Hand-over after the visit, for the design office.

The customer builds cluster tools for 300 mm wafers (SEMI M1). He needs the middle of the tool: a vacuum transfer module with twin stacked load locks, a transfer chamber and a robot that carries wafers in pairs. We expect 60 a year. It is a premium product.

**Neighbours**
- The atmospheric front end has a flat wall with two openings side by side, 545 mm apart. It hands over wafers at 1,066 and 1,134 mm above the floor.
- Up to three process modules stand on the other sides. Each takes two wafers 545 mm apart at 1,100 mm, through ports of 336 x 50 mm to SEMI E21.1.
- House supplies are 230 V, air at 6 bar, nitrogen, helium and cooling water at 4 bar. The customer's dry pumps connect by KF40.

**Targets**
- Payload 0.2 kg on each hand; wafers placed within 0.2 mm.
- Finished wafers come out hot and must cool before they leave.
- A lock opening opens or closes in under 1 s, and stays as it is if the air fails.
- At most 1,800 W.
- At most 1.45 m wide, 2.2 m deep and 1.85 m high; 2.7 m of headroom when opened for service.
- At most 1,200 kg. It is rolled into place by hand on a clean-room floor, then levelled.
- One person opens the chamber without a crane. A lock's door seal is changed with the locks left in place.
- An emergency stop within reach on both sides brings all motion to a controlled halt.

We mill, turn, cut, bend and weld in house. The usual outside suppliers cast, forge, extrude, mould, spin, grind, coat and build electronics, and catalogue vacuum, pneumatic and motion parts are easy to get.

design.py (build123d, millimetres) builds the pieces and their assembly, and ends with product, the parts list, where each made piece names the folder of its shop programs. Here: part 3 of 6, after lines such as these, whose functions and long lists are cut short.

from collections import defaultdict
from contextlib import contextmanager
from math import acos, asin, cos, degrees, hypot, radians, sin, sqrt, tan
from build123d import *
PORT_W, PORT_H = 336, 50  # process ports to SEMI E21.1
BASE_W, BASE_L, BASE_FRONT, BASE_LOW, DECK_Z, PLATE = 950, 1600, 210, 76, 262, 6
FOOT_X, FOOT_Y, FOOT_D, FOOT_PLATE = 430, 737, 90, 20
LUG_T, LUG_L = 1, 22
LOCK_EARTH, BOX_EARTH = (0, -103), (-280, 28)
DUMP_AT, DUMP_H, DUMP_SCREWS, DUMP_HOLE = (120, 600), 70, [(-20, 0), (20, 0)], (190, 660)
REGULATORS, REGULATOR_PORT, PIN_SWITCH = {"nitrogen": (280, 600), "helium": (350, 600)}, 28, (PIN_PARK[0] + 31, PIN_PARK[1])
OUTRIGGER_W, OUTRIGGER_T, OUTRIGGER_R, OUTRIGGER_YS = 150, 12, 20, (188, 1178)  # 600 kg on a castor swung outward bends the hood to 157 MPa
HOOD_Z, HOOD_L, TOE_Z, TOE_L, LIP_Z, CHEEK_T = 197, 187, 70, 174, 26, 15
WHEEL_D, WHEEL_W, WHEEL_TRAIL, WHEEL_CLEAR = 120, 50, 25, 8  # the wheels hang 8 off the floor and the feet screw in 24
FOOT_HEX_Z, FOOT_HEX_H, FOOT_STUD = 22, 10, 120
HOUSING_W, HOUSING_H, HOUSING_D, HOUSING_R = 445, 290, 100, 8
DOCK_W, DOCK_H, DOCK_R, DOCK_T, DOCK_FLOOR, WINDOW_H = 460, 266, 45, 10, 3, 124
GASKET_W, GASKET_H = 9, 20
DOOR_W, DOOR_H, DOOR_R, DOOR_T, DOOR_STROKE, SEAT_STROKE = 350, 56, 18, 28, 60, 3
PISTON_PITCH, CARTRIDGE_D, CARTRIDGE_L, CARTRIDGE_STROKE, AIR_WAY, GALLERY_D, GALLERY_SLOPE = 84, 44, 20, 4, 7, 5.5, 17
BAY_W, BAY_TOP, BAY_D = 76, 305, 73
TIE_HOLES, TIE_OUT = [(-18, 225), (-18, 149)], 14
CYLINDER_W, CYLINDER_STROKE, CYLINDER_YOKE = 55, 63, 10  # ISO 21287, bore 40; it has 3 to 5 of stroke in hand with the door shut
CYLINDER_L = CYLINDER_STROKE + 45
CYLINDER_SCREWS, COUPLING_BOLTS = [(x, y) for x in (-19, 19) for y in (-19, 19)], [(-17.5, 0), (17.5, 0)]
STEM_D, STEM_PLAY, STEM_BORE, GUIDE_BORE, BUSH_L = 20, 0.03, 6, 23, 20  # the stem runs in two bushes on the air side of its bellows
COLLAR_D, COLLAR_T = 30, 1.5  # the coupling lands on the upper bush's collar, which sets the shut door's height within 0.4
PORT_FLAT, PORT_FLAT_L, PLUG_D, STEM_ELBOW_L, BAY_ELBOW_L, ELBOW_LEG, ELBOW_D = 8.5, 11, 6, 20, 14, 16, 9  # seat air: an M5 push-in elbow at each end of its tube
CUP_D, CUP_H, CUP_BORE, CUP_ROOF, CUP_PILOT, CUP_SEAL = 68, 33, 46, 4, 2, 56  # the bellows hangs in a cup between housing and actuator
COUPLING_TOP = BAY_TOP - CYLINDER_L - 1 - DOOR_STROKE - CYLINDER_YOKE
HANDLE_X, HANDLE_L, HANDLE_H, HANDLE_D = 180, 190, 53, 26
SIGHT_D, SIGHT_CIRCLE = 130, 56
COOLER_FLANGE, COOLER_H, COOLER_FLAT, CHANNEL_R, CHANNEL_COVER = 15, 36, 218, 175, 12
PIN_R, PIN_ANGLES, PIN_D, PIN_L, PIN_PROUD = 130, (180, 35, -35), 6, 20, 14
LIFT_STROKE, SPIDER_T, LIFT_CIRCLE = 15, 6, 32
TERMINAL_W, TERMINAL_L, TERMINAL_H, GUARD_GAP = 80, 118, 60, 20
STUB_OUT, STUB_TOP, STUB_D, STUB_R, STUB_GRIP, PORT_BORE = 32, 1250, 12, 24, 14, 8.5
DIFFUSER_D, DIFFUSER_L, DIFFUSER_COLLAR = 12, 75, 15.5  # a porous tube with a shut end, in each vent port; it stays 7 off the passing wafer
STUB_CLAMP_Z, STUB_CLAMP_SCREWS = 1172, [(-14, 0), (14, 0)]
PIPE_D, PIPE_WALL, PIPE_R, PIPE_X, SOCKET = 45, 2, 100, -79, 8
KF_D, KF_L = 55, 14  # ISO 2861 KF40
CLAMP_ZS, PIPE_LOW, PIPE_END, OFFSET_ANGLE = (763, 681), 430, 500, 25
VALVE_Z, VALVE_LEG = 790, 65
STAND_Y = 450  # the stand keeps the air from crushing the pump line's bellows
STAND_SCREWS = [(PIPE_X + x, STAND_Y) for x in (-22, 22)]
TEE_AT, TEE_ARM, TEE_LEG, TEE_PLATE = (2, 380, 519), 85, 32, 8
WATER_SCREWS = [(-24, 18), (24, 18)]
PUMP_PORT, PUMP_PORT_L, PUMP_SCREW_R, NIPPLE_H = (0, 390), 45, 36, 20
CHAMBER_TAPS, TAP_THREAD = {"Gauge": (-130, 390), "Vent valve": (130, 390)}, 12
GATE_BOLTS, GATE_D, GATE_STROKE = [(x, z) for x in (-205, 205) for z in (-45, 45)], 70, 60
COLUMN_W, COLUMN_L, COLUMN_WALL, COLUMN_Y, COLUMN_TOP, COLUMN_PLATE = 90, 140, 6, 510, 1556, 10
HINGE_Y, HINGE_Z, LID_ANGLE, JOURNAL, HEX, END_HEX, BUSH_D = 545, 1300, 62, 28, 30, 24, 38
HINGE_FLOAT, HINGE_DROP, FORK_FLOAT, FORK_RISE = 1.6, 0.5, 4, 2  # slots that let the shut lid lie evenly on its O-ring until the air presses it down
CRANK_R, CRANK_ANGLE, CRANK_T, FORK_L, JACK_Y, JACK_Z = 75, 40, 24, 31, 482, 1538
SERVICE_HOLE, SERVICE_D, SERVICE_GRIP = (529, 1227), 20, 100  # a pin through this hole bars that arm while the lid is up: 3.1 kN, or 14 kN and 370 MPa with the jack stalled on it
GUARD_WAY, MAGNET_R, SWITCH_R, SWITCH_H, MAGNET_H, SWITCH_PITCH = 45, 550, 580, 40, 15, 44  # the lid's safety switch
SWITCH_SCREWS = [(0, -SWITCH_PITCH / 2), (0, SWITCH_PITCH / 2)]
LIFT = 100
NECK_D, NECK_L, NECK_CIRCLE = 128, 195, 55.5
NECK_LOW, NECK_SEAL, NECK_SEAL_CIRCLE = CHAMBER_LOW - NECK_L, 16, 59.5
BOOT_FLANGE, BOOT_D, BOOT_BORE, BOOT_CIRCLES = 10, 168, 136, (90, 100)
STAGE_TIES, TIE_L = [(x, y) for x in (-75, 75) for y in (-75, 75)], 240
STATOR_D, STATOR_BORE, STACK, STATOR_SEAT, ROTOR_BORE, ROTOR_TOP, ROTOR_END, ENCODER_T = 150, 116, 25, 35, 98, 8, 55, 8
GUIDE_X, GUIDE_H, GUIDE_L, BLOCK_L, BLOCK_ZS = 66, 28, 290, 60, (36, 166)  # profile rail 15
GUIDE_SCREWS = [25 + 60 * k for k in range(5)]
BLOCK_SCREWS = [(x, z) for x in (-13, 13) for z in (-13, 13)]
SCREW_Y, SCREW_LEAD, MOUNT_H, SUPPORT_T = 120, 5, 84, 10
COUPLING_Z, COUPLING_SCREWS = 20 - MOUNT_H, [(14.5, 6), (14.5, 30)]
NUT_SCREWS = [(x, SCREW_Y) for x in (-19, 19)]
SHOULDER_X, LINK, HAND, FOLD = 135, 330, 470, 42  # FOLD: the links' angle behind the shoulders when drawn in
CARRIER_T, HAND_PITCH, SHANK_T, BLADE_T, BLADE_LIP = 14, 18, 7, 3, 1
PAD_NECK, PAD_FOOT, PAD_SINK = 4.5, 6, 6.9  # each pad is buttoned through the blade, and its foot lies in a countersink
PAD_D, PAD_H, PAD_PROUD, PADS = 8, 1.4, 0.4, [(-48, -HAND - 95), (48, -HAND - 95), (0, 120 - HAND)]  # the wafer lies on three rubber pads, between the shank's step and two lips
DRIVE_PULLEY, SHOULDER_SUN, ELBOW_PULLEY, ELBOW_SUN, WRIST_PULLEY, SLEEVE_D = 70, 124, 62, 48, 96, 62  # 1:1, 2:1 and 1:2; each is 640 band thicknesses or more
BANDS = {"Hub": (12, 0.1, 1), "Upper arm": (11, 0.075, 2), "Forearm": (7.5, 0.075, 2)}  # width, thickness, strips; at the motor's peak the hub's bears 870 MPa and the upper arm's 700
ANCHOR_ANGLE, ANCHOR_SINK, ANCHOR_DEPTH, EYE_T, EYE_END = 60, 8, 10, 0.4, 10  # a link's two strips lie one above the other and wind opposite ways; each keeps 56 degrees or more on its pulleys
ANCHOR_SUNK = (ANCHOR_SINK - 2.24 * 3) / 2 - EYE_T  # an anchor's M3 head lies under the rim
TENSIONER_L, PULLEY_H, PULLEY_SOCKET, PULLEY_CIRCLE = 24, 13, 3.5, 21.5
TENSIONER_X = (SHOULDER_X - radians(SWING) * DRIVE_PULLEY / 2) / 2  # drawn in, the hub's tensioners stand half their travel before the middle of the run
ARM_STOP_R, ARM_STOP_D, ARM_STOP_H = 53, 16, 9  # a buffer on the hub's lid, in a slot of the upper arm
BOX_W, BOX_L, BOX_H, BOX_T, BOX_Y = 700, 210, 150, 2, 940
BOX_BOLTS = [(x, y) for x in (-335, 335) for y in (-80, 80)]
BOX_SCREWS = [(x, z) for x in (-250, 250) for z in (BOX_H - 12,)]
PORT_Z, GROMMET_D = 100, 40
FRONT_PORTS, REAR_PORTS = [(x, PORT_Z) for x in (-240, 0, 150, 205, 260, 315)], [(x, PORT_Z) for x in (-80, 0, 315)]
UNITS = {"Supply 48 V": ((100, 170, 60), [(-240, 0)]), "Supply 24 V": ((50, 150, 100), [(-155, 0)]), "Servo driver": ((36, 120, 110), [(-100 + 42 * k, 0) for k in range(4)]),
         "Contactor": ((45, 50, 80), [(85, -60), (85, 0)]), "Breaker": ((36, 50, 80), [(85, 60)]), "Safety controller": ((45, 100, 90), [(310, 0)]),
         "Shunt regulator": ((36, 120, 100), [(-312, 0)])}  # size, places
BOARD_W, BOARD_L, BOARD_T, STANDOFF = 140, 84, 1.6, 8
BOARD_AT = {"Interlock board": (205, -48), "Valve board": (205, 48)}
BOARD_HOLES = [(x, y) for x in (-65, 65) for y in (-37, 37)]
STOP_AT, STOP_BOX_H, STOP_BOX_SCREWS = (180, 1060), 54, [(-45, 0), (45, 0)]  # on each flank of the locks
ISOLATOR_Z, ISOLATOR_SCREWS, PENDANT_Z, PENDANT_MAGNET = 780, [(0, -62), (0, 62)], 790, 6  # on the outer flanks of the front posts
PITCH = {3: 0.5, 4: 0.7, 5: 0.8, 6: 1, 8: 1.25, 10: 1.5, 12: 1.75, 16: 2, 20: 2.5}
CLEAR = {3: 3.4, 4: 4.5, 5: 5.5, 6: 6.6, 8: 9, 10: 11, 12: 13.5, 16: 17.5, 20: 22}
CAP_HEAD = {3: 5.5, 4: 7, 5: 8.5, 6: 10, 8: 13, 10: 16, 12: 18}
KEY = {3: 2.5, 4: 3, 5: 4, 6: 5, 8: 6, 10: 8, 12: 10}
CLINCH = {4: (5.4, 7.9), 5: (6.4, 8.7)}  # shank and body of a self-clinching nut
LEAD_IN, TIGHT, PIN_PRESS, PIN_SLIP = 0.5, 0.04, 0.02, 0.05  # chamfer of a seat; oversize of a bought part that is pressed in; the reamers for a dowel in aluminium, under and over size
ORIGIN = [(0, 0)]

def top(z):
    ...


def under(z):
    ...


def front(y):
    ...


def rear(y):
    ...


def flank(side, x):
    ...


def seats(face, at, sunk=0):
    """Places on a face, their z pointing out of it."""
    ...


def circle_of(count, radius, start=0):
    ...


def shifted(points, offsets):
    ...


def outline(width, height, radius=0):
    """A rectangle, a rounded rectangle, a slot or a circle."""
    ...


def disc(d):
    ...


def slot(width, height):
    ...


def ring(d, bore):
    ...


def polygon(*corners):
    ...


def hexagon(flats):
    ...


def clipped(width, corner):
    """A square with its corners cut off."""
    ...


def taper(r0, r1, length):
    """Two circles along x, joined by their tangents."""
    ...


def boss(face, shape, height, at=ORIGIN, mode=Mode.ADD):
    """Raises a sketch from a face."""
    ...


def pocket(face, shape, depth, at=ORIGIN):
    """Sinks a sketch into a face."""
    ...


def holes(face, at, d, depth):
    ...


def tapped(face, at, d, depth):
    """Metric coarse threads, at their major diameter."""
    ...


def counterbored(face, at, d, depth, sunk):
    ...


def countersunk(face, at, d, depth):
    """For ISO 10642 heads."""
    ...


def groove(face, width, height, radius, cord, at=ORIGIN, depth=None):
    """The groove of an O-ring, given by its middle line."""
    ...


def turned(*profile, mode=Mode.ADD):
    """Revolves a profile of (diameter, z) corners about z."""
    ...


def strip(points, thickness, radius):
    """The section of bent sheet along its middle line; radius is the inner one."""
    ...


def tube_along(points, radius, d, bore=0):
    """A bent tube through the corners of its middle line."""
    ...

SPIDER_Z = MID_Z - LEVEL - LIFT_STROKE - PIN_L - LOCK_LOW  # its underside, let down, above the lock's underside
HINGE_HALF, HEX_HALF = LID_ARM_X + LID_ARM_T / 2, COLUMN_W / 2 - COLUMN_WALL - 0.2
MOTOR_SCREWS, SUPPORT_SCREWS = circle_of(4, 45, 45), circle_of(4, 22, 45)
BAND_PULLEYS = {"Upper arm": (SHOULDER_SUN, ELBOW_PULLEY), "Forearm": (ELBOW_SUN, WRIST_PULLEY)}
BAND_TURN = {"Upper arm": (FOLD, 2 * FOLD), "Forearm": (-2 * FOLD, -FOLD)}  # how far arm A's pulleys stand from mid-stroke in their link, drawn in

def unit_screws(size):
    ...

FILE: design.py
def make_box_tray():
    h, y = BOX_T / 2, BOX_L / 2 - BOX_T / 2
    with BuildPart() as tray:
        boss(flank(1, -BOX_W / 2), strip([(-y, BOX_H), (-y, h), (y, h), (y, BOX_H)], BOX_T, BOX_T), BOX_W)
        holes(under(0), BOX_BOLTS, CLEAR[6], BOX_T)
        holes(under(0), [p for size, at in UNITS.values() for p in shifted(unit_screws(size), at)], CLEAR[4], BOX_T)
        holes(under(0), shifted(BOARD_HOLES, BOARD_AT.values()), 4.2, BOX_T)
        holes(front(-BOX_L / 2), FRONT_PORTS, GROMMET_D, BOX_T)
        holes(rear(BOX_L / 2), REAR_PORTS, GROMMET_D, BOX_T)
        holes(front(-BOX_L / 2), BOX_SCREWS, CLINCH[4][0], BOX_L)
        holes(front(-BOX_L / 2), [BOX_EARTH], CLINCH[5][0], BOX_T)
    return tray.part


def make_box_cover():
    """Top and ends, with a lip down each long side."""
    x, y, z = BOX_W / 2 + 2 + BOX_T / 2, BOX_L / 2 + BOX_T / 2, BOX_H + 2 + BOX_T / 2
    with BuildPart() as cover:
        boss(rear(BOX_T - BOX_L / 2), strip([(-x, 2), (-x, z), (x, z), (x, 2)], BOX_T, BOX_T), BOX_L - 2 * BOX_T)
        boss(flank(1, 10 - BOX_W / 2), strip([(-y, BOX_H - 24), (-y, z), (y, z), (y, BOX_H - 24)], BOX_T, BOX_T), BOX_W - 20)
        holes(front(-y - BOX_T), BOX_SCREWS, CLEAR[4], 2 * y + 2 * BOX_T)
        pocket(flank(1, x + BOX_T), slot(120, 6), 2 * x + 2 * BOX_T, [(0, 40 + 16 * k) for k in range(6)])  # vents
    return cover.part


def make_board():
    with BuildPart() as board:
        boss(top(0), outline(BOARD_W, BOARD_L), BOARD_T)
        holes(top(BOARD_T), BOARD_HOLES, 3.2, BOARD_T)
    return board.part


# ======== Bought pieces, to their catalogue sizes
def make_screw(standard, d, length):
    shank = [(0, -length), (0.8 * d, -length), (d, 0.1 * d - length)]
    head = {"ISO4762": [(d, 0), (CAP_HEAD[d], 0), (CAP_HEAD[d], d), (0, d)], "ISO7380": [(d, 0), (1.9 * d, 0), (1.9 * d, 0.1 * d), (1.5 * d, 0.42 * d), (0.8 * d, 0.55 * d), (0, 0.55 * d)],
            "ISO10642": [(d, -0.62 * d), (2.24 * d, 0), (0, 0)]}[standard]
    with BuildPart() as screw:
        turned(*shank, *head)
        pocket(top(head[-1][1]), hexagon(KEY[d] if standard == "ISO4762" else 0.62 * d), 0.4 * d)
    return screw.part


def screw_heads(face, at):
    """The M3 button heads on a bought unit's case."""
    boss(face, disc(5.7), 1.6, at)
    pocket((face[0].offset(1.6 * face[1]), face[1]), hexagon(2), 1, at)


def make_set_screw(d, length):
    with BuildPart() as screw:
        turned((0, -length), (0.6 * d, -length), (d, 0.2 * d - length), (d, 0), (0, 0))
        pocket(top(0), hexagon(d / 2), 0.4 * d)
    return screw.part


def make_nut(d, flats, height):
    with BuildPart() as nut:
        boss(top(0), hexagon(flats) - disc(d), height)
    return nut.part


def make_clinch_nut(d):
    shank, body = CLINCH[d]
    with BuildPart() as nut:
        turned((d, -0.9), (shank, -0.9), (shank, 0), (body, 0), (body, 2), (d, 2))
    return nut.part


def make_service_pin():
    with BuildPart() as pin:
        turned((0, -SERVICE_GRIP - 8), (SERVICE_D - 4, -SERVICE_GRIP - 8), (SERVICE_D, -SERVICE_GRIP - 6), (SERVICE_D, 0), (28, 0), (28, 16), (36, 22), (36, 30), (10, 32), (10, 38), (0, 38))
    return pin.part


def make_ring(d, bore, height):
    """A washer, pin, bearing ring, seal, encoder ring or wafer, standing on z = 0."""
    with BuildPart() as piece:
        boss(top(0), ring(d, bore) if bore else disc(d), height)
    return piece.part


def make_wafer_pin():
    with BuildPart() as pin:
        turned((0, PIN_PROUD - PIN_L), (4, PIN_PROUD - PIN_L), (4, 0), (PIN_D, 0), (PIN_D, PIN_PROUD - 1), (PIN_D - 2, PIN_PROUD), (0, PIN_PROUD))
    return pin.part


def make_earth_lug():
    """Its barrel points to -x."""
    with BuildPart() as lug:
        boss(top(0), disc(10) + Pos(-7, 0) * outline(14, 6), LUG_T)
        boss(flank(-1, LUG_L - 10), ring(7, 5.2), 10, [(0, 3.5)])
        holes(top(LUG_T), ORIGIN, 5.3, LUG_T)
    return lug.part


def make_tie_rod():
    with BuildPart() as rod:
        turned((0, 0), (8, 0), (8, 0.6 - TIE_L), (6.8, -TIE_L), (0, -TIE_L))
    return rod.part


def make_bearing_ring(bore, d, width, outer):
    """The row of balls is drawn as one bead on the outer ring, running in the inner ring's groove."""
    middle, ball = (bore + d) / 2, (d - bore) / 4
    with BuildPart() as race:
        boss(top(0), ring(d, middle + 0.6 * ball) if outer else ring(middle - 0.6 * ball, bore), width)
        with Locations((0, 0, width / 2)):
            Torus(middle / 2, ball / 2 + (0 if outer else 0.02), mode=Mode.ADD if outer else Mode.SUBTRACT)
    return race.part


def make_o_ring(width, height, radius, cord):
    """Laid along its groove, whose floor is z = 0."""
    with BuildPart() as seal:
        if width == height == 2 * radius:
            with Locations((0, 0, cord / 2)):
                Torus(radius, cord / 2)
        else:
            path = Pos(0, 0, cord / 2) * outline(width, height, radius).wire()
            sweep(Plane(origin=path @ 0, z_dir=path % 0) * disc(cord).face(), path=path)
    return seal.part


def make_bellows(d, bore, length, folds):
    """Edge-welded stainless diaphragms, drawn as one wall."""
    wave = [(d if k % 2 else bore + 1.6, length * k / (2 * folds)) for k in range(2 * folds + 1)]
    with BuildPart() as bellows:
        turned(*wave, *[(w - 1.6, z) for w, z in reversed(wave)])
    return bellows.part


def make_stem_cup():
    """The bellows' flange: z = 0 is the actuator's foot, and its rim pilots in the housing."""
    d, roof = CUP_D - 0.05, CUP_H - CUP_ROOF
    with BuildPart() as cup:
        turned((CUP_BORE, -CUP_PILOT), (d, -CUP_PILOT), (d, CUP_H), (STEM_D + 2, CUP_H), (STEM_D + 2, roof), (CUP_BORE, roof))
        groove(under(-CUP_PILOT), CUP_SEAL, CUP_SEAL, CUP_SEAL / 2, 3)
    return cup.part


def make_stem_bush(collar):
    high = BUSH_L + collar
    end = [(GUIDE_BORE, BUSH_L), (COLLAR_D, BUSH_L), (COLLAR_D, high)] if collar else [(GUIDE_BORE, BUSH_L - 1), (GUIDE_BORE - 0.7, BUSH_L)]
    with BuildPart() as bush:
        turned((STEM_D + 0.6, 0), (GUIDE_BORE - 0.7, 0), (GUIDE_BORE, 1), *end, (STEM_D + 0.6, high), (STEM_D, high - 0.3), (STEM_D, 0.3))
    return bush.part


def make_seat_elbow(length):
    """Its leg swivels, and takes the tube from +x."""
    axis = [(0, length - ELBOW_D / 2)]
    with BuildPart() as elbow:
        turned((0, -4), (5, -4), (5, 0), (8, 0), (8, length - ELBOW_D), (ELBOW_D + 1, length - ELBOW_D), (ELBOW_D + 1, length + 0.5), (0, length + 0.5))
        boss(top(length - 13), hexagon(8.5), 4)
        boss(flank(1, 0), disc(ELBOW_D - 0.5), ELBOW_LEG, axis)
        holes(under(-4), ORIGIN, 2.5, length + 1)
        holes(flank(1, ELBOW_LEG), axis, 4, ELBOW_LEG)
    return elbow.part


def make_tie_mount():
    """Its barb is pushed in along -z; the strap lies round the tubes."""
    with BuildPart() as tie:
        turned((0, -8), (4, -8), (4.8 + TIGHT, -6), (4.8 + TIGHT, 0), (12, 0), (8, TIE_OUT - 9), (0, TIE_OUT - 9))
        boss(front(-2.4), ring(19, 16.4), -4.8, [(0, TIE_OUT)])
    return tie.part


def make_foot():
    with BuildPart() as foot:
        stud = FOOT_HEX_Z + FOOT_HEX_H + FOOT_STUD
        turned((0, 0), (FOOT_D, 0), (FOOT_D, 9), (70, 17), (32, FOOT_HEX_Z), (20, FOOT_HEX_Z), (20, stud), (0, stud))
        boss(top(FOOT_HEX_Z), hexagon(27), FOOT_HEX_H)
    return foot.part

def make_castor():
    """Hangs from z = 0; it is off the floor while the feet are down, and takes the load when they are screwed in."""
    axle = WHEEL_CLEAR + WHEEL_D / 2 - (HOOD_Z - OUTRIGGER_T)
    with BuildPart() as castor:
        boss(under(0), disc(76), 34)
        for side in (-1, 1):
            boss(flank(side, WHEEL_W / 2 - 1), polygon((-26, -20), (26, -20), (WHEEL_TRAIL + 14, axle - 6), (WHEEL_TRAIL - 14, axle - 12)), 5)
        boss(flank(1, -WHEEL_W / 2), disc(WHEEL_D), WHEEL_W, [(WHEEL_TRAIL, axle)])
        tapped(top(0), ORIGIN, 16, 28)
    return castor.part


def make_union(length, shank):
    """A compression union on an M12 stud, at the end of a tube if it is long."""
    nuts = [0, length - 14] + ([length - 36, length - 58] if length > 80 else []) + ([length - 120, length - 142] if length > 200 else [])
    with BuildPart() as union:
        boss(top(-shank), disc(12), shank)
        boss(top(0), disc(14), length)
        for z in nuts:
            boss(top(z), hexagon(19), 8 if z == 0 else 14)
        holes(top(length), ORIGIN, 7, length + shank)
    return union.part


def make_docking_gasket():
    with BuildPart() as gasket:
        boss(front(0), outline(DOCK_W, DOCK_H, DOCK_R) - outline(DOCK_W - 2 * GASKET_W, DOCK_H - 2 * GASKET_W, DOCK_R - GASKET_W), GASKET_H)
        fillet(gasket.edges().group_by(Axis.Y)[0], GASKET_W / 2 - 0.5)
    return gasket.part


GUIDE_RODS = [CYLINDER_SCREWS[0], CYLINDER_SCREWS[-1]]


def make_air_cylinder():
    """Hangs from z = 0, with a reed switch at each end of its stroke."""
    with BuildPart() as body:
        boss(under(0), outline(CYLINDER_W, CYLINDER_W, 6), CYLINDER_L)
        for z in (-22, -82):
            boss(front(-CYLINDER_W / 2), outline(6, 24), 4, [(0, z)])
        holes(top(-12), ORIGIN, 40, CYLINDER_STROKE + 20)
        holes(under(-CYLINDER_L), ORIGIN, 16.1, 14)
        holes(under(-CYLINDER_L), GUIDE_RODS, 8.04, 86)
        tapped(top(0), CYLINDER_SCREWS, 6, 16)
    return body.part


ROD_END = COUPLING_TOP - BAY_TOP


def make_air_piston():
    """With its yoke and two guide rods."""
    with BuildPart() as rod:
        turned((0, ROD_END), (16, ROD_END), (16, -32 - DOOR_STROKE), (39.9, -32 - DOOR_STROKE), (39.9, -12 - DOOR_STROKE), (0, -12 - DOOR_STROKE))
        boss(top(ROD_END), outline(CYLINDER_W - 1, CYLINDER_W - 1, 6), CYLINDER_YOKE)
        boss(top(ROD_END + CYLINDER_YOKE), disc(8), 84, GUIDE_RODS)
        tapped(under(ROD_END), COUPLING_BOLTS, 6, CYLINDER_YOKE)
    return rod.part


def make_cartridge():
    """Its face is z = 0; the piston is drawn as it presses the seal, with stroke in hand. Its bellows and spring aren't drawn."""
    end = CARTRIDGE_STROKE - SEAT_STROKE - 5
    with BuildPart() as body:
        turned((0, -CARTRIDGE_L), (CARTRIDGE_D + TIGHT, -CARTRIDGE_L), (CARTRIDGE_D + TIGHT, 0), (20.1, 0), (20.1, end), (40, end), (40, -13 - SEAT_STROKE), (0, -13 - SEAT_STROKE))
    return body.part


def make_cartridge_piston():
    with BuildPart() as piston:
        turned((0, -13), (39.9, -13), (39.9, -5), (20, -5), (20, SEAT_STROKE), (0, SEAT_STROKE))
        tapped(top(SEAT_STROKE), ORIGIN, 6, 12)
    return piston.part


def make_throttle():
    with BuildPart() as throttle:
        turned((0, -8), (10, -8), (10, 0), (14, 0), (14, 28), (6, 28), (6, 33), (11, 33), (11, 39), (0, 39))
        boss(top(0), outline(18, 18, 4), 15)
        boss(rear(0), disc(12), 22, [(0, 20)])
    return throttle.part


def make_push_in(length):
    with BuildPart() as fitting:
        turned((0, -8), (10, -8), (10, 0), (12, 0), (12, length), (0, length))
        boss(top(0), hexagon(13), 6)
        boss(flank(1, 0), disc(11), 18, [(0, length - 7)])
    return fitting.part


def make_handle():
    corners = [(0, -HANDLE_L / 2, 0), (0, -HANDLE_L / 2, HANDLE_H - HANDLE_D / 2), (0, HANDLE_L / 2, HANDLE_H - HANDLE_D / 2), (0, HANDLE_L / 2, 0)]
    with BuildPart() as handle:
        tube_along(corners, 20, HANDLE_D)
        counterbored(top(HANDLE_H), [(0, -HANDLE_L / 2), (0, HANDLE_L / 2)], 6, HANDLE_H, HANDLE_H - 20)
    return handle.part


def make_sight_glass():
    with BuildPart() as glass:
        boss(top(0), disc(SIGHT_D), 10)
        holes(top(10), ORIGIN, 80, 2)
        holes(top(10), circle_of(4, SIGHT_CIRCLE, 45), CLEAR[6], 10)
    return glass.part


def make_lift_cylinder():
    with BuildPart() as body:
        turned((14.1, 0), (80, 0), (80, -10), (46, -10), (46, -110), (52, -110), (52, -180), (0, -180), (0, -160), (25, -160), (25, -150 + LIFT_STROKE), (14.1, -150 + LIFT_STROKE))
        holes(top(0), circle_of(4, LIFT_CIRCLE, 45), CLEAR[6], 10)
    return body.part


def make_lift_rod():
    with BuildPart() as rod:
        turned((0, -160), (24.9, -160), (24.9, -150), (14, -150), (14, COOLER_FLANGE + SPIDER_Z), (0, COOLER_FLANGE + SPIDER_Z))
        tapped(top(COOLER_FLANGE + SPIDER_Z), ORIGIN, 6, 14)
    return rod.part


def make_gauge():
    with BuildPart() as gauge:
        boss(top(0), outline(44, 36, 3), 70)
        pocket(front(-18), outline(28, 48, 2), 1, [(0, 35)])
        holes(under(0), ORIGIN, STUB_D, STUB_GRIP)
    return gauge.part


def make_vent_valve():
    with BuildPart() as valve:
        boss(top(0), hexagon(22), 16)
        turned((0, 16), (16, 16), (16, 26), (30, 26), (30, 40), (12, 40), (12, 46), (0, 46))
        boss(rear(0), disc(10), 28, [(0, 8)])
        holes(under(0), ORIGIN, STUB_D, STUB_GRIP)
    return valve.part


def make_stub_clamp():
    """Its spacer lies on x = 0."""
    with BuildPart() as clamp:
        boss(flank(1, 0), outline(42, 20, 3), STUB_OUT + 10)
        holes(top(10), [(STUB_OUT, 0)], STUB_D, 20)
        holes(flank(-1, 0), STUB_CLAMP_SCREWS, CLEAR[6], STUB_OUT + 10)
    return clamp.part


def make_tube_adapter():
    with BuildPart() as adapter:
        boss(top(-TAP_THREAD), ring(STUB_D, 7), TAP_THREAD + NIPPLE_H + STUB_GRIP)
        boss(top(0), hexagon(19) - disc(7), NIPPLE_H / 2)
    return adapter.part


def make_sensor(flats, length):
    """On an M12 stud; a reflector has the hexagon only."""
    with BuildPart() as sensor:
        turned((0, -TAP_THREAD), (12, -TAP_THREAD), (12, 0), (16, 0), (16, length), (0, length))
        boss(top(0), hexagon(flats), min(8, length))
    return sensor.part


def make_relief_valve():
    """Its poppet and spring aren't drawn."""
    with BuildPart() as valve:
        turned((8, -TAP_THREAD), (12, -TAP_THREAD), (12, 0), (18, 0), (18, 8), (28, 8), (28, 34), (24, 36), (0, 36), (0, 6), (8, 6))
        boss(top(0), hexagon(19) - disc(12), 8)
        holes(top(36), circle_of(6, 8), 4.5, 6)
    return valve.part


def make_diffuser():
    """Its collar lies in a countersink under z = 0, where the stub's flange keeps it in."""
    bore, sunk = DIFFUSER_D - 3, (DIFFUSER_COLLAR - DIFFUSER_D) / 2
    with BuildPart() as diffuser:
        turned((bore, 0), (DIFFUSER_COLLAR, 0), (DIFFUSER_D, -sunk), (DIFFUSER_D, 1 - DIFFUSER_L), (DIFFUSER_D - 2, -DIFFUSER_L), (0, -DIFFUSER_L), (0, 3 - DIFFUSER_L), (bore, 3 - DIFFUSER_L))
    return diffuser.part


def make_regulator():
    """Hangs from z = 0, with its inlet to the front and its outlet to the rear."""
    with BuildPart() as regulator:
        boss(under(0), outline(56, 44, 3), 44)
        turned((0, -44), (40, -44), (40, -56), (24, -66), (24, -90), (0, -90))
        for face in (front(-22), rear(22)):
            boss(face, hexagon(17), 12, [(0, -REGULATOR_PORT)])
        tapped(top(0), DUMP_SCREWS, 6, 14)
    return regulator.part


def make_valve_terminal():
    with BuildPart() as terminal:
        boss(under(0), outline(TERMINAL_W, TERMINAL_L, 3), TERMINAL_H)
        pocket(under(-TERMINAL_H), outline(20, 2), 30, [(x, 12 * k) for x in (-30, 30) for k in range(-4, 5)])  # between its valves
        holes(top(0), [(0, -40), (0, 40)], CLEAR[6], TERMINAL_H)
    return terminal.part


def make_gate_valve():
    """Its flange lies on y = 0, about the port."""
    with BuildPart() as valve:
        boss(front(0), outline(HOUSING_W, 200, 6), GATE_D, [(0, -35)])
        boss(under(-135), outline(300, 58, 3), 350, [(0, -GATE_D / 2)])
        pocket(rear(0), outline(PORT_W, PORT_H, 12), GATE_D)
        pocket(rear(-24), outline(DOOR_W + 0.4, 64 + GATE_STROKE), 22, [(0, -GATE_STROKE / 2)])
        counterbored(front(-GATE_D), GATE_BOLTS, 8, GATE_D, 9)
        for side in (-1, 1):
            holes(flank(side, 150), [(-GATE_D / 2 + y, -474) for y in (-19, 19)], 7, 2)
    return valve.part


def make_gate():
    with BuildPart() as gate:
        boss(rear(-24.2), outline(DOOR_W, 64, 10), -21.6)
    return gate.part


def kf_lip(z, way):
    """The outside of a KF40 flange whose face lies at z."""
    return [(KF_D, z), (KF_D, z + 5 * way), (49, z + 5 * way), (49, z + KF_L * way)]


def make_kf_flange():
    with BuildPart() as flange:
        turned((41, 0), *kf_lip(0, 1), (PIPE_D + 0.1, KF_L), (PIPE_D + 0.1, KF_L - SOCKET), (41, KF_L - SOCKET))
    return flange.part


def make_pump_port():
    """Hangs from z = 0."""
    with BuildPart() as port:
        turned((40, 0), (40, -PUMP_PORT_L), *kf_lip(-PUMP_PORT_L, 1), (49, -10), (90, -10), (90, 0))
        holes(top(0), circle_of(4, PUMP_SCREW_R, 45), CLEAR[6], 10)
    return port.part


def make_pipe_stand():
    """Stands on z = 0. Its ring is hinged and screwed shut; drawn in one piece."""
    height = PIPE_LOW - DECK_Z
    with BuildPart() as stand:
        boss(top(0), outline(60, 30, 4), 12)
        boss(top(0), disc(20), height - PIPE_D / 2 - 2)
        boss(front(-12), ring(PIPE_D + 10, PIPE_D), -24, [(0, height)])
        tapped(under(0), shifted(STAND_SCREWS, [(-PIPE_X, -STAND_Y)]), 6, 12)
    return stand.part


def make_kf_clamp():
    """One half; its twin is turned half round."""
    with BuildPart() as clamp:
        boss(top(-8), (disc(68) + outline(92, 17)) & Pos(0, 25.5) * outline(100, 50), 16)
        holes(top(8), ORIGIN, 50, 16)
        holes(top(5), ORIGIN, KF_D, 10)
        holes(rear(8.5), [(40, 0)], CLEAR[5], 8)
        tapped(rear(8.5), [(-40, 0)], 5, 8)
    return clamp.part


def make_pump_bellows():
    length = CLAMP_ZS[0] - CLAMP_ZS[1]
    folds = [(62 if k % 4 in (1, 2) else 50, KF_L + (length - 2 * KF_L) * k / 27) for k in range(1, 27)]
    with BuildPart() as bellows:
        turned((41, 0), *kf_lip(0, 1), *folds, *reversed(kf_lip(length, -1)), (41, length))
    return bellows.part


def make_angle_valve():
    """One port up, one to the rear, and the square air actuator to the front."""
    with BuildPart() as valve:
        turned((0, 0), *reversed(kf_lip(VALVE_LEG, -1) + [(49, 0)]), (0, VALVE_LEG))
        boss(front(34), disc(62), 68)
        boss(rear(34), disc(49), VALVE_LEG - 39)
        boss(rear(VALVE_LEG - 5), disc(KF_D), 5)
        boss(front(-34), Rot(0, 0, 45) * outline(63, 63, 3), 70)
        pocket(front(-92), Rot(0, 0, 45) * (outline(70, 70) - outline(61, 61, 2)), 1)  # the seam of its cap
        holes(top(VALVE_LEG), ORIGIN, 41, VALVE_LEG)
        holes(rear(VALVE_LEG), ORIGIN, 40, VALVE_LEG + 24)
    return valve.part


def make_tee():
    with BuildPart() as tee:
        boss(flank(1, -TEE_LEG), disc(52), 2 * TEE_LEG)
        boss(under(0), disc(51), TEE_LEG)
        holes(flank(1, TEE_LEG), ORIGIN, 41, 2 * TEE_LEG)
        holes(under(-TEE_LEG), ORIGIN, 40, TEE_LEG)
        for face in (flank(-1, TEE_LEG), flank(1, TEE_LEG), under(-TEE_LEG)):
            holes(face, ORIGIN, PIPE_D + 0.1, SOCKET)
    return tee.part


def make_water_valve(height):
    with BuildPart() as valve:
        turned((0, 0), (74, 0), (74, 18), (42, 18), (42, height), (0, height))
        if height > 80:
            boss(top(42), outline(70, 52, 2), height - 42)
            pocket(front(-26), outline(62, height - 84), 52, [(0, (height + 76) / 2)])
            boss(top(76), disc(26), height - 76)
            screw_heads(front(-26), [(x, 54) for x in (-28, 28)])
        tapped(under(0), WATER_SCREWS, 6, 14)
    return valve.part


def make_rotary_actuator():
    with BuildPart() as actuator:
        boss(flank(1, -39), outline(60, 54, 7), 118, [(0, 27)])
    return actuator.part


CRANK_PIN = (HINGE_Y - CRANK_R * cos(radians(CRANK_ANGLE)), HINGE_Z + CRANK_R * sin(radians(CRANK_ANGLE)))
JACK_L = hypot(CRANK_PIN[0] - JACK_Y, CRANK_PIN[1] - JACK_Z)
JACK_STROKE = hypot(HINGE_Y - CRANK_R * cos(radians(CRANK_ANGLE - LID_ANGLE)) - JACK_Y, HINGE_Z + CRANK_R * sin(radians(CRANK_ANGLE - LID_ANGLE)) - JACK_Z) - JACK_L


def make_jack():
    """Hangs from its eye: gearbox, screw tube, and the motor behind it."""
    with BuildPart() as jack:
        boss(flank(1, -HEX_HALF), disc(24), 2 * HEX_HALF)
        boss(under(0), outline(30, 20), 16)
        boss(under(-16), outline(56, 98, 12), 32, [(0, 25)])
        boss(under(-48), disc(40), JACK_L - 49 - FORK_L)
        boss(under(-48), disc(44), 84, [(0, 48)])
        holes(under(FORK_L - JACK_L), ORIGIN, 22.1, 10)
        holes(under(FORK_L + 10 - JACK_L), ORIGIN, 30, JACK_STROKE + 20)
        holes(flank(1, HEX_HALF), ORIGIN, 12.1, 2 * HEX_HALF)
    return jack.part


def make_jack_rod():
    """About the pin of its fork."""
    with BuildPart() as rod:
        boss(flank(1, -22), Pos(0, -FORK_FLOAT) * disc(24) + Pos(0, (FORK_L - FORK_FLOAT) / 2) * outline(24, FORK_L + FORK_FLOAT), 44)
        pocket(top(FORK_L - 5), outline(CRANK_T + 0.4, 30), 2 * FORK_L)
        nut = FORK_L + 10 + JACK_STROKE
        turned((0, FORK_L), (22, FORK_L), (22, nut), (29.9, nut), (29.9, nut + 20), (0, nut + 20))
        pocket(flank(1, 22), slot(12.1, 12.1 + FORK_FLOAT + FORK_RISE), 44, [(0, (FORK_RISE - FORK_FLOAT) / 2)])
    return rod.part


def make_column_cap():
    with BuildPart() as cap:
        boss(top(0), outline(COLUMN_W, COLUMN_L, 9), 4)
        boss(under(0), outline(COLUMN_W - 2 * COLUMN_WALL + TIGHT, COLUMN_L - 2 * COLUMN_WALL + TIGHT, 3), 5)
    return cap.part


def make_turn_seal():
    """Its flange lies on z = 0."""
    with BuildPart() as seal:
        turned((90.2, -NECK_SEAL), (109.8, -NECK_SEAL), (109.8, 0), (NECK_D, 0), (NECK_D, 4), (90.2, 4))
        countersunk(top(4), circle_of(4, NECK_SEAL_CIRCLE, 45), 3, 4)
    return seal.part


def make_stator():
    """Laminations from z = 0 up, with their end windings."""
    with BuildPart() as stator:
        boss(top(0), ring(STATOR_D, STATOR_BORE), STACK)
        for face in (under(0), top(STACK)):
            boss(face, ring(STATOR_D - 6, STATOR_BORE + 3), 7.5)
    return stator.part


def make_boot_flange(at):
    with BuildPart() as flange:
        boss(top(0), ring(BOOT_D + 2, BOOT_BORE), BOOT_FLANGE)
        for x, y in at:
            boss(top(0), Pos(x * 0.92, y * 0.92) * Rot(Z=Vector(1, 0).get_signed_angle(Vector(x, y), Vector(0, 0, 1))) * slot(12 + 0.16 * hypot(x, y), 12), BOOT_FLANGE)
        holes(under(0), at, CLEAR[5], BOOT_FLANGE)
    return flange.part


def make_guide_rail():
    """Stands on z = 0, its seat on y = 0."""
    with BuildPart() as rail:
        boss(top(0), Pos(0, -7.5) * (outline(15, 15) - Pos(7.5, 0) * outline(4, 4) - Pos(-7.5, 0) * outline(4, 4)), GUIDE_L)
        counterbored(front(-15), [(0, z) for z in GUIDE_SCREWS], 4, 15, 5)
    return rail.part


def make_guide_block():
    with BuildPart() as block:
        boss(top(-BLOCK_L / 2), Pos(0, -GUIDE_H / 2 - 2) * outline(34, GUIDE_H - 4) - Pos(0, -7.5) * (outline(15.1, 15.1) - Pos(7.5, 0) * outline(3.9, 3.9) - Pos(-7.5, 0) * outline(3.9, 3.9)), BLOCK_L)
        tapped(front(-GUIDE_H), BLOCK_SCREWS, 4, 6)
    return block.part


def make_ball_screw():
    """z = 0 is the shoulder on its support."""
    with BuildPart() as screw:
        turned((0, -52), (10, -52), (10, -34), (12, -34), (12, 0), (16, 0), (16, LIFT + 72), (0, LIFT + 72))
    return screw.part


def make_ball_nut():
    with BuildPart() as nut:
        boss(under(0), disc(48) & outline(50, 40), 10)
        boss(top(0), disc(28), 40)
        holes(top(40), ORIGIN, 16.2, 50)
        tapped(top(0), shifted(NUT_SCREWS, [(0, -SCREW_Y)]), 5, 10)
    return nut.part


def make_screw_support():
    with BuildPart() as support:
        boss(top(0), clipped(44, 4), SUPPORT_T)
        boss(under(0), disc(36), 17)
        holes(top(SUPPORT_T), ORIGIN, 20.2, SUPPORT_T + 17)
        counterbored(top(SUPPORT_T), SUPPORT_SCREWS, 4, SUPPORT_T, 4.5)
    return support.part


def make_coupling():
    with BuildPart() as coupling:
        turned((19, 0), (40, 0), (40, 12), (34, 12), (34, 24), (40, 24), (40, 36), (10, 36), (10, 18), (19, 18))
        for z in (12, 36):
            pocket(top(z), outline(20, 1.5), 12, [(10, 0)])  # each hub is slit
        holes(front(-20), COUPLING_SCREWS, CLEAR[4], 20)
        holes(front(-20), COUPLING_SCREWS, 7.4, 16)
        tapped(rear(20), COUPLING_SCREWS, 4, 20)
    return coupling.part


def make_servo():
    """Frame 80, hanging from its flange; brake and encoder lie at its far end."""
    with BuildPart() as servo:
        boss(under(0), outline(80, 80, 6), 10)
        boss(under(-10), clipped(80, 25), 140)
        boss(top(0), disc(70), 3)
        boss(front(-40), outline(24, 44, 3), 14, [(0, -110)])  # power and encoder plugs
        holes(top(3), ORIGIN, 19.2, 100)
        holes(top(0), MOTOR_SCREWS, CLEAR[6], 10)
    return servo.part


def make_hub_band():
    """One loop, with a tensioner in its +y run."""
    width, t, _ = BANDS["Hub"]
    r = DRIVE_PULLEY / 2
    with BuildPart() as loop:
        boss(top(0), taper(r + t, r + t, SHOULDER_X) - taper(r, r, SHOULDER_X), width)
        boss(top(0), outline(TENSIONER_L, 4 + t), width, [(TENSIONER_X, r - 2 + t / 2)])
    return loop.part


def make_link_band(band):
    """Arm A's; turned over, B's. The upper strip runs on +y and the lower on -y, each from an anchor on the sun through its tensioner to one on the pulley. They are drawn touching."""
    (width, t, _), (sun, pulley), (sun_turn, pulley_turn) = BANDS[band], BAND_PULLEYS[band], BAND_TURN[band]
    tangent = degrees(acos((sun - pulley) / 2 / LINK))
    with BuildPart() as strips:
        for side in (-1, 1):
            leave, past, level = side * tangent, side * (ANCHOR_ANGLE + EYE_END), top(width * (1 + side) / 2)
            start, end = side * 180 + sun_turn + past, pulley_turn - past
            with BuildSketch(mode=Mode.PRIVATE) as section:
                with BuildLine():
                    on_sun = [CenterArc((0, 0), sun / 2 + rise, min(start, leave), abs(start - leave)) for rise in (0, t)]
                    on_pulley = [CenterArc((LINK, 0), pulley / 2 + rise, min(end, leave), abs(end - leave)) for rise in (0, t)]
                    for a, b in zip(on_sun, on_pulley):
                        Line(a @ (side < 0), b @ (side > 0))
                    Line(*[a @ (side > 0) for a in on_sun])
                    Line(*[b @ (side < 0) for b in on_pulley])
                make_face()
            boss(level, section.sketch, width)
            boss(level, Rot(0, 0, leave - side * 90) * Pos(LINK / 2, side * (sun / 2 - 2 + t / 2)) * outline(TENSIONER_L, 4 + t), width)
    return strips.part


def make_band_eye():
    """The dimple of the tab that is welded on a strip's end; z = 0 is the pulley's rim."""
    head, drop = 2.24 * 3, (2.24 * 3 - CLEAR[3]) / 2
    with BuildPart() as eye:
        turned((head, -ANCHOR_SUNK), (head, -ANCHOR_SUNK - EYE_T), (CLEAR[3], -ANCHOR_SUNK - EYE_T - drop), (CLEAR[3], -ANCHOR_SUNK - drop))
    return eye.part


def make_arm_stop():
    """Its rubber jacket and its steel core are drawn as one."""
    with BuildPart() as stop:
        turned((5, 0), (11, 0), (11, 1), (ARM_STOP_D, 1), (ARM_STOP_D, ARM_STOP_H - 1), (ARM_STOP_D - 2, ARM_STOP_H), (5, ARM_STOP_H))
    return stop.part


def make_hand_pad():
    """z = 0 is the blade's underside."""
    high = BLADE_T + PAD_PROUD
    with BuildPart() as pad:
        turned((0, 0.1), (PAD_FOOT - 0.6, 0.1), (PAD_FOOT, (PAD_SINK - PAD_FOOT) / 2), (PAD_NECK, (PAD_SINK - PAD_NECK) / 2), (PAD_NECK, high - PAD_H), (PAD_D - 0.4, high - PAD_H), (PAD_D - 0.4, high), (0, high))
    return pad.part


def make_shaft_seal(bore, d, width):
    """Relieved underneath, so that it bears on its bearing's outer ring only."""
    with BuildPart() as seal:
        boss(top(0), ring(d - 0.04, bore + 0.2), width)
        holes(under(0), ORIGIN, (d + bore) / 2, 0.5)
    return seal.part


def make_key(width, length):
    """Lies on x = 0."""
    with BuildPart() as key:
        boss(flank(1, 0), slot(width, length), width)
    return key.part


def make_unit(size):
    """A supply, driver, contactor or breaker, screwed on from below."""
    with BuildPart() as unit:
        boss(top(0), outline(*size[:2], 2), size[2])
        pocket(top(size[2]), outline(size[0], 10), 14, [(0, side * (size[1] / 2 - 5)) for side in (-1, 1)])  # terminal steps
        tapped(under(0), unit_screws(size), 4, 10)
    return unit.part


def make_grommet(hole, sheet):
    """Its groove takes the sheet from z = 0 down."""
    with BuildPart() as grommet:
        turned((hole - 8, 3), (hole + 4, 3), (hole + 6, 0), (hole, 0), (hole, -sheet), (hole + 3, -sheet), (hole - 1, -sheet - 3), (hole - 8, -sheet - 3))
    return grommet.part


def make_inlet():
    with BuildPart() as inlet:
        turned((0, -18), (20, -18), (20, 0), (26, 0), (26, 30), (21, 30), (21, 14), (0, 14))
        boss(top(0), hexagon(27), 6)
    return inlet.part


GLAND_L = 22


def make_stop_box():
    """Its back lies on z = 0, and its gland points to -y."""
    with BuildPart() as box:
        boss(top(0), outline(106, 40, 8), 4)
        boss(top(0), outline(70, 70, 6), STOP_BOX_H)
        boss(front(-35), disc(20), GLAND_L, [(0, STOP_BOX_H / 2)])
        holes(top(4), STOP_BOX_SCREWS, CLEAR[6], 4)
    return box.part


def make_stop_button():
    with BuildPart() as button:
        turned((0, 0), (28, 0), (28, 16), (40, 18), (40, 26), (26, 31), (0, 32))
    return button.part


def make_isolator():
    """Its back lies on z = 0, and its two glands point to -y; the handle takes a padlock."""
    with BuildPart() as isolator:
        boss(top(0), outline(40, 140, 8), 4)
        boss(top(0), outline(76, 104, 6), 70)
        boss(top(70), disc(60), 8)
        boss(top(78), slot(56, 14), 18)
        holes(front(-7), [(18, 88)], 8, 14)
        boss(front(-52), disc(28), GLAND_L, [(-20, 45), (20, 45)])
        holes(top(4), ISOLATOR_SCREWS, CLEAR[5], 4)
        screw_heads(flank(1, 38), [(y, z) for y in (-42, 42) for z in (12, 58)])
    return isolator.part


def make_pendant():
    """Its back lies on z = 0. From the top: stop button, key, reset, lid up and lid down; the enabling switch is on its side."""
    with BuildPart() as pendant:
        boss(top(0), outline(70, 190, 12), 44)
        for d, height, at in ((40, 22, [(0, 66)]), (28, 12, [(0, 22)]), (22, 6, [(0, -16), (-16, -56), (16, -56)])):
            boss(top(44), disc(d), height, at)
        boss(flank(1, 35), slot(50, 18), 5, [(-20, 22)])
        boss(front(-95), disc(20), GLAND_L, [(0, 22)])
        screw_heads(flank(-1, 35), [(y, z) for y in (-78, 78) for z in (7, 37)])
    return pendant.part


def make_lid_switch(height):
    """The switch or its magnet; x points away from the lid's middle."""
    with BuildPart() as switch:
        boss(top(0), outline(20, SWITCH_PITCH + 16, 3), height)
        counterbored(top(height), SWITCH_SCREWS, 4, height, height - 10)
    return switch.part


def make_dump_valve():
    """Hangs from z = 0, with a port to the front, one to the left, its coil to the rear and the silencer underneath."""
    with BuildPart() as valve:
        boss(under(0), outline(60, 44, 3), DUMP_H)
        boss(rear(22), outline(22, 30, 2), 34, [(0, -24)])
        boss(under(-DUMP_H), disc(22), 36)
        for face in (front(-22), flank(-1, 30)):
            boss(face, disc(16), 12, [(0, -50)])
        tapped(top(0), DUMP_SCREWS, 6, 14)
    return valve.part


# ======== Putting it together: every copy is placed in the order of assembly
pieces, shapes, places, bodies = {}, {}, defaultdict(list), defaultdict(list, frame=[])
joins, joints, stops, couples, springs, drives, cables, benches = [], [], [], [], [], [], [], [[]]
HERE, UP, DOWN = Location(), (0, 0, 1), (0, 0, -1)
ALUMINIUM, STEEL, STAINLESS = "aluminium 6061-T6", "mild steel S235", "stainless steel 304"


def point(place, *at):
    return [round(v, 3) for v in (place * Pos(*at or (0, 0, 0))).position]


def heading(place, way=UP):
    return [round(v, 5) + 0.0 for v in (place * Pos(*way)).position - place.position]


def threads(face, at, d, depth, male=False):
    return [{"male": male, "d": d, "pitch": PITCH[d], "from": point(s), "to": point(s, 0, 0, -depth)} for s in seats(face, at)]


def made(name, shape, material, finish, **more):
    shapes[name], pieces[name] = shape, {"folder": name.lower().replace(" ", "_"), "material": material, "finish": finish, **more}


def bought(name, shape, sold_as, finish, grams, material="stainless steel", **more):
    shapes[name], pieces[name] = shape, {"bought": sold_as, "finish": finish, "material": material, "grams": grams, **more}


def lay(name, place, body="frame"):
    places[name].append(place)
    bodies[body].append(copy := f"{name}-{len(places[name])}")
    return copy


def step(put, way, travel, **more):
    benches[-1].append({"put": put, **(more if "in_place" in more or "path" in more else {"from": way, "travel": travel, **more})})


def fit(name, place, way=UP, travel=40, body="frame", join=None, **more):
    """One step: a copy comes from way, in its own coordinates. join: (copy, kind)."""
    step([copy := lay(name, place, body)], heading(place, way), travel, **more)
    if join:
        joins.append([copy, *join])
    return copy


def fit_all(name, spots, travel, body="frame", join=None, **more):
    """One step: several copies, each along its z."""
    step(put := [lay(name, place, body) for place in spots], heading(spots[0]), travel, **more)
    joins.extend([copy, *join] for copy in put if join)
    return put


def fit_unit(parts, way, travel):
    """One step: the parts of a bought unit, each as (name, place, body)."""
    step(put := [lay(*part) for part in parts], way, travel)
    return put


@contextmanager
def group(name, way=UP, travel=0, **more):
    """What is built aside on a bench, then put in as one."""
    benches.append([])
    yield
    steps = benches.pop()
    benches[-1].append({"group": name, "steps": steps})
    step(["@" + name], way, travel, **more)


def screws(kind, d, length, place, face, at, sunk=0, body="frame", travel=None, **more):
    name = f"{kind} M{d}x{length}"
    if name not in pieces:
        standard = {"Screw": "ISO4762", "Button screw": "ISO7380", "Flush screw": "ISO10642"}[kind]
        shapes[name], pieces[name] = make_screw(standard, d, length), {"bought": f"{standard} M{d}x{length}", "finish": "blackened steel" if (d, length) == (8, 30) else "stainless steel"}
    return fit_all(name, [place * s for s in seats(face, at, sunk)], travel or length + sunk + 2, body, **more)


def o_rings(name, place, face, width, height, radius, cord, at=ORIGIN, depth=None, body="frame", join=None, travel=10, **more):
    if name not in pieces:
        shape = make_o_ring(width, height, radius, cord)
        bought(name, shape, f"O-ring, FKM, cord {cord}, {round(outline(width, height, radius).wire().length)} long", "black rubber", round(shape.volume * 0.0018, 1), "rubber FKM")
    return fit_all(name, [place * s for s in seats(face, at, round(0.78 * cord, 1) if depth is None else depth)], travel, body, join, **more)


def bearing(bore, d, width, place, way, inner, outer):
    """Both rings in one step; returns their copies."""
    name = f"Bearing {bore}x{d}"
    if f"{name} inner" not in pieces:
        sold_as, grams = f"thin section bearing {bore} x {d} x {width}, four-point, stainless, vacuum grease", round((d * d - bore * bore) * width * 0.0021)
        for race in ("inner", "outer"):
            bought(f"{name} {race}", make_bearing_ring(bore, d, width, race == "outer"), sold_as, "ground steel", grams)
    return fit_unit([(f"{name} inner", place, inner), (f"{name} outer", place, outer)], heading(place, way), 40)


def joint(name, kind, on, moves, place, way=UP, span=None, **more):
    joints.append({"name": name, "type": kind, "on": on, "moves": moves, "at": point(place), "axis": heading(place, way), **({"range": list(span)} if span else {}), **more})


def stroke(name, on, moves, place, way, travel, by, rated, speed, start=None, **more):
    """A driven slide that ends where its piston meets its cylinder. start: (where, between) if something else ends it that way."""
    ends = [start or (0, by), (travel, by)]
    joint(name, "slide", on, moves, place, way, [end for end, _ in ends], **more)
    stops.extend({"joint": name, "at": end, "between": between} for end, between in ends)
    drives.append({"joint": name, "by": by, "rated": rated, "peak": rated, "speed": speed})


def cable(d, finish, *through):
    """Points are (x, y, z) on the frame or (body, x, y, z); the way runs smoothly through them."""
    spots = [(p[0], Vector(p[1:])) if isinstance(p[0], str) else ("frame", Vector(p)) for p in through]
    runs = [(b[1] - a[1]) for a, b in zip(spots, spots[1:])]
    ways = [runs[0], *[a / a.length**2 + b / b.length**2 for a, b in zip(runs, runs[1:])], runs[-1]]
    cables.append({"d": d, "finish": finish, "through": [[body, [round(v, 1) for v in at], [round(v, 3) for v in way.normalized()]] for (body, at), way in zip(spots, ways)]})


def copies(name):
    return [place * shapes[name] for place in places[name]]
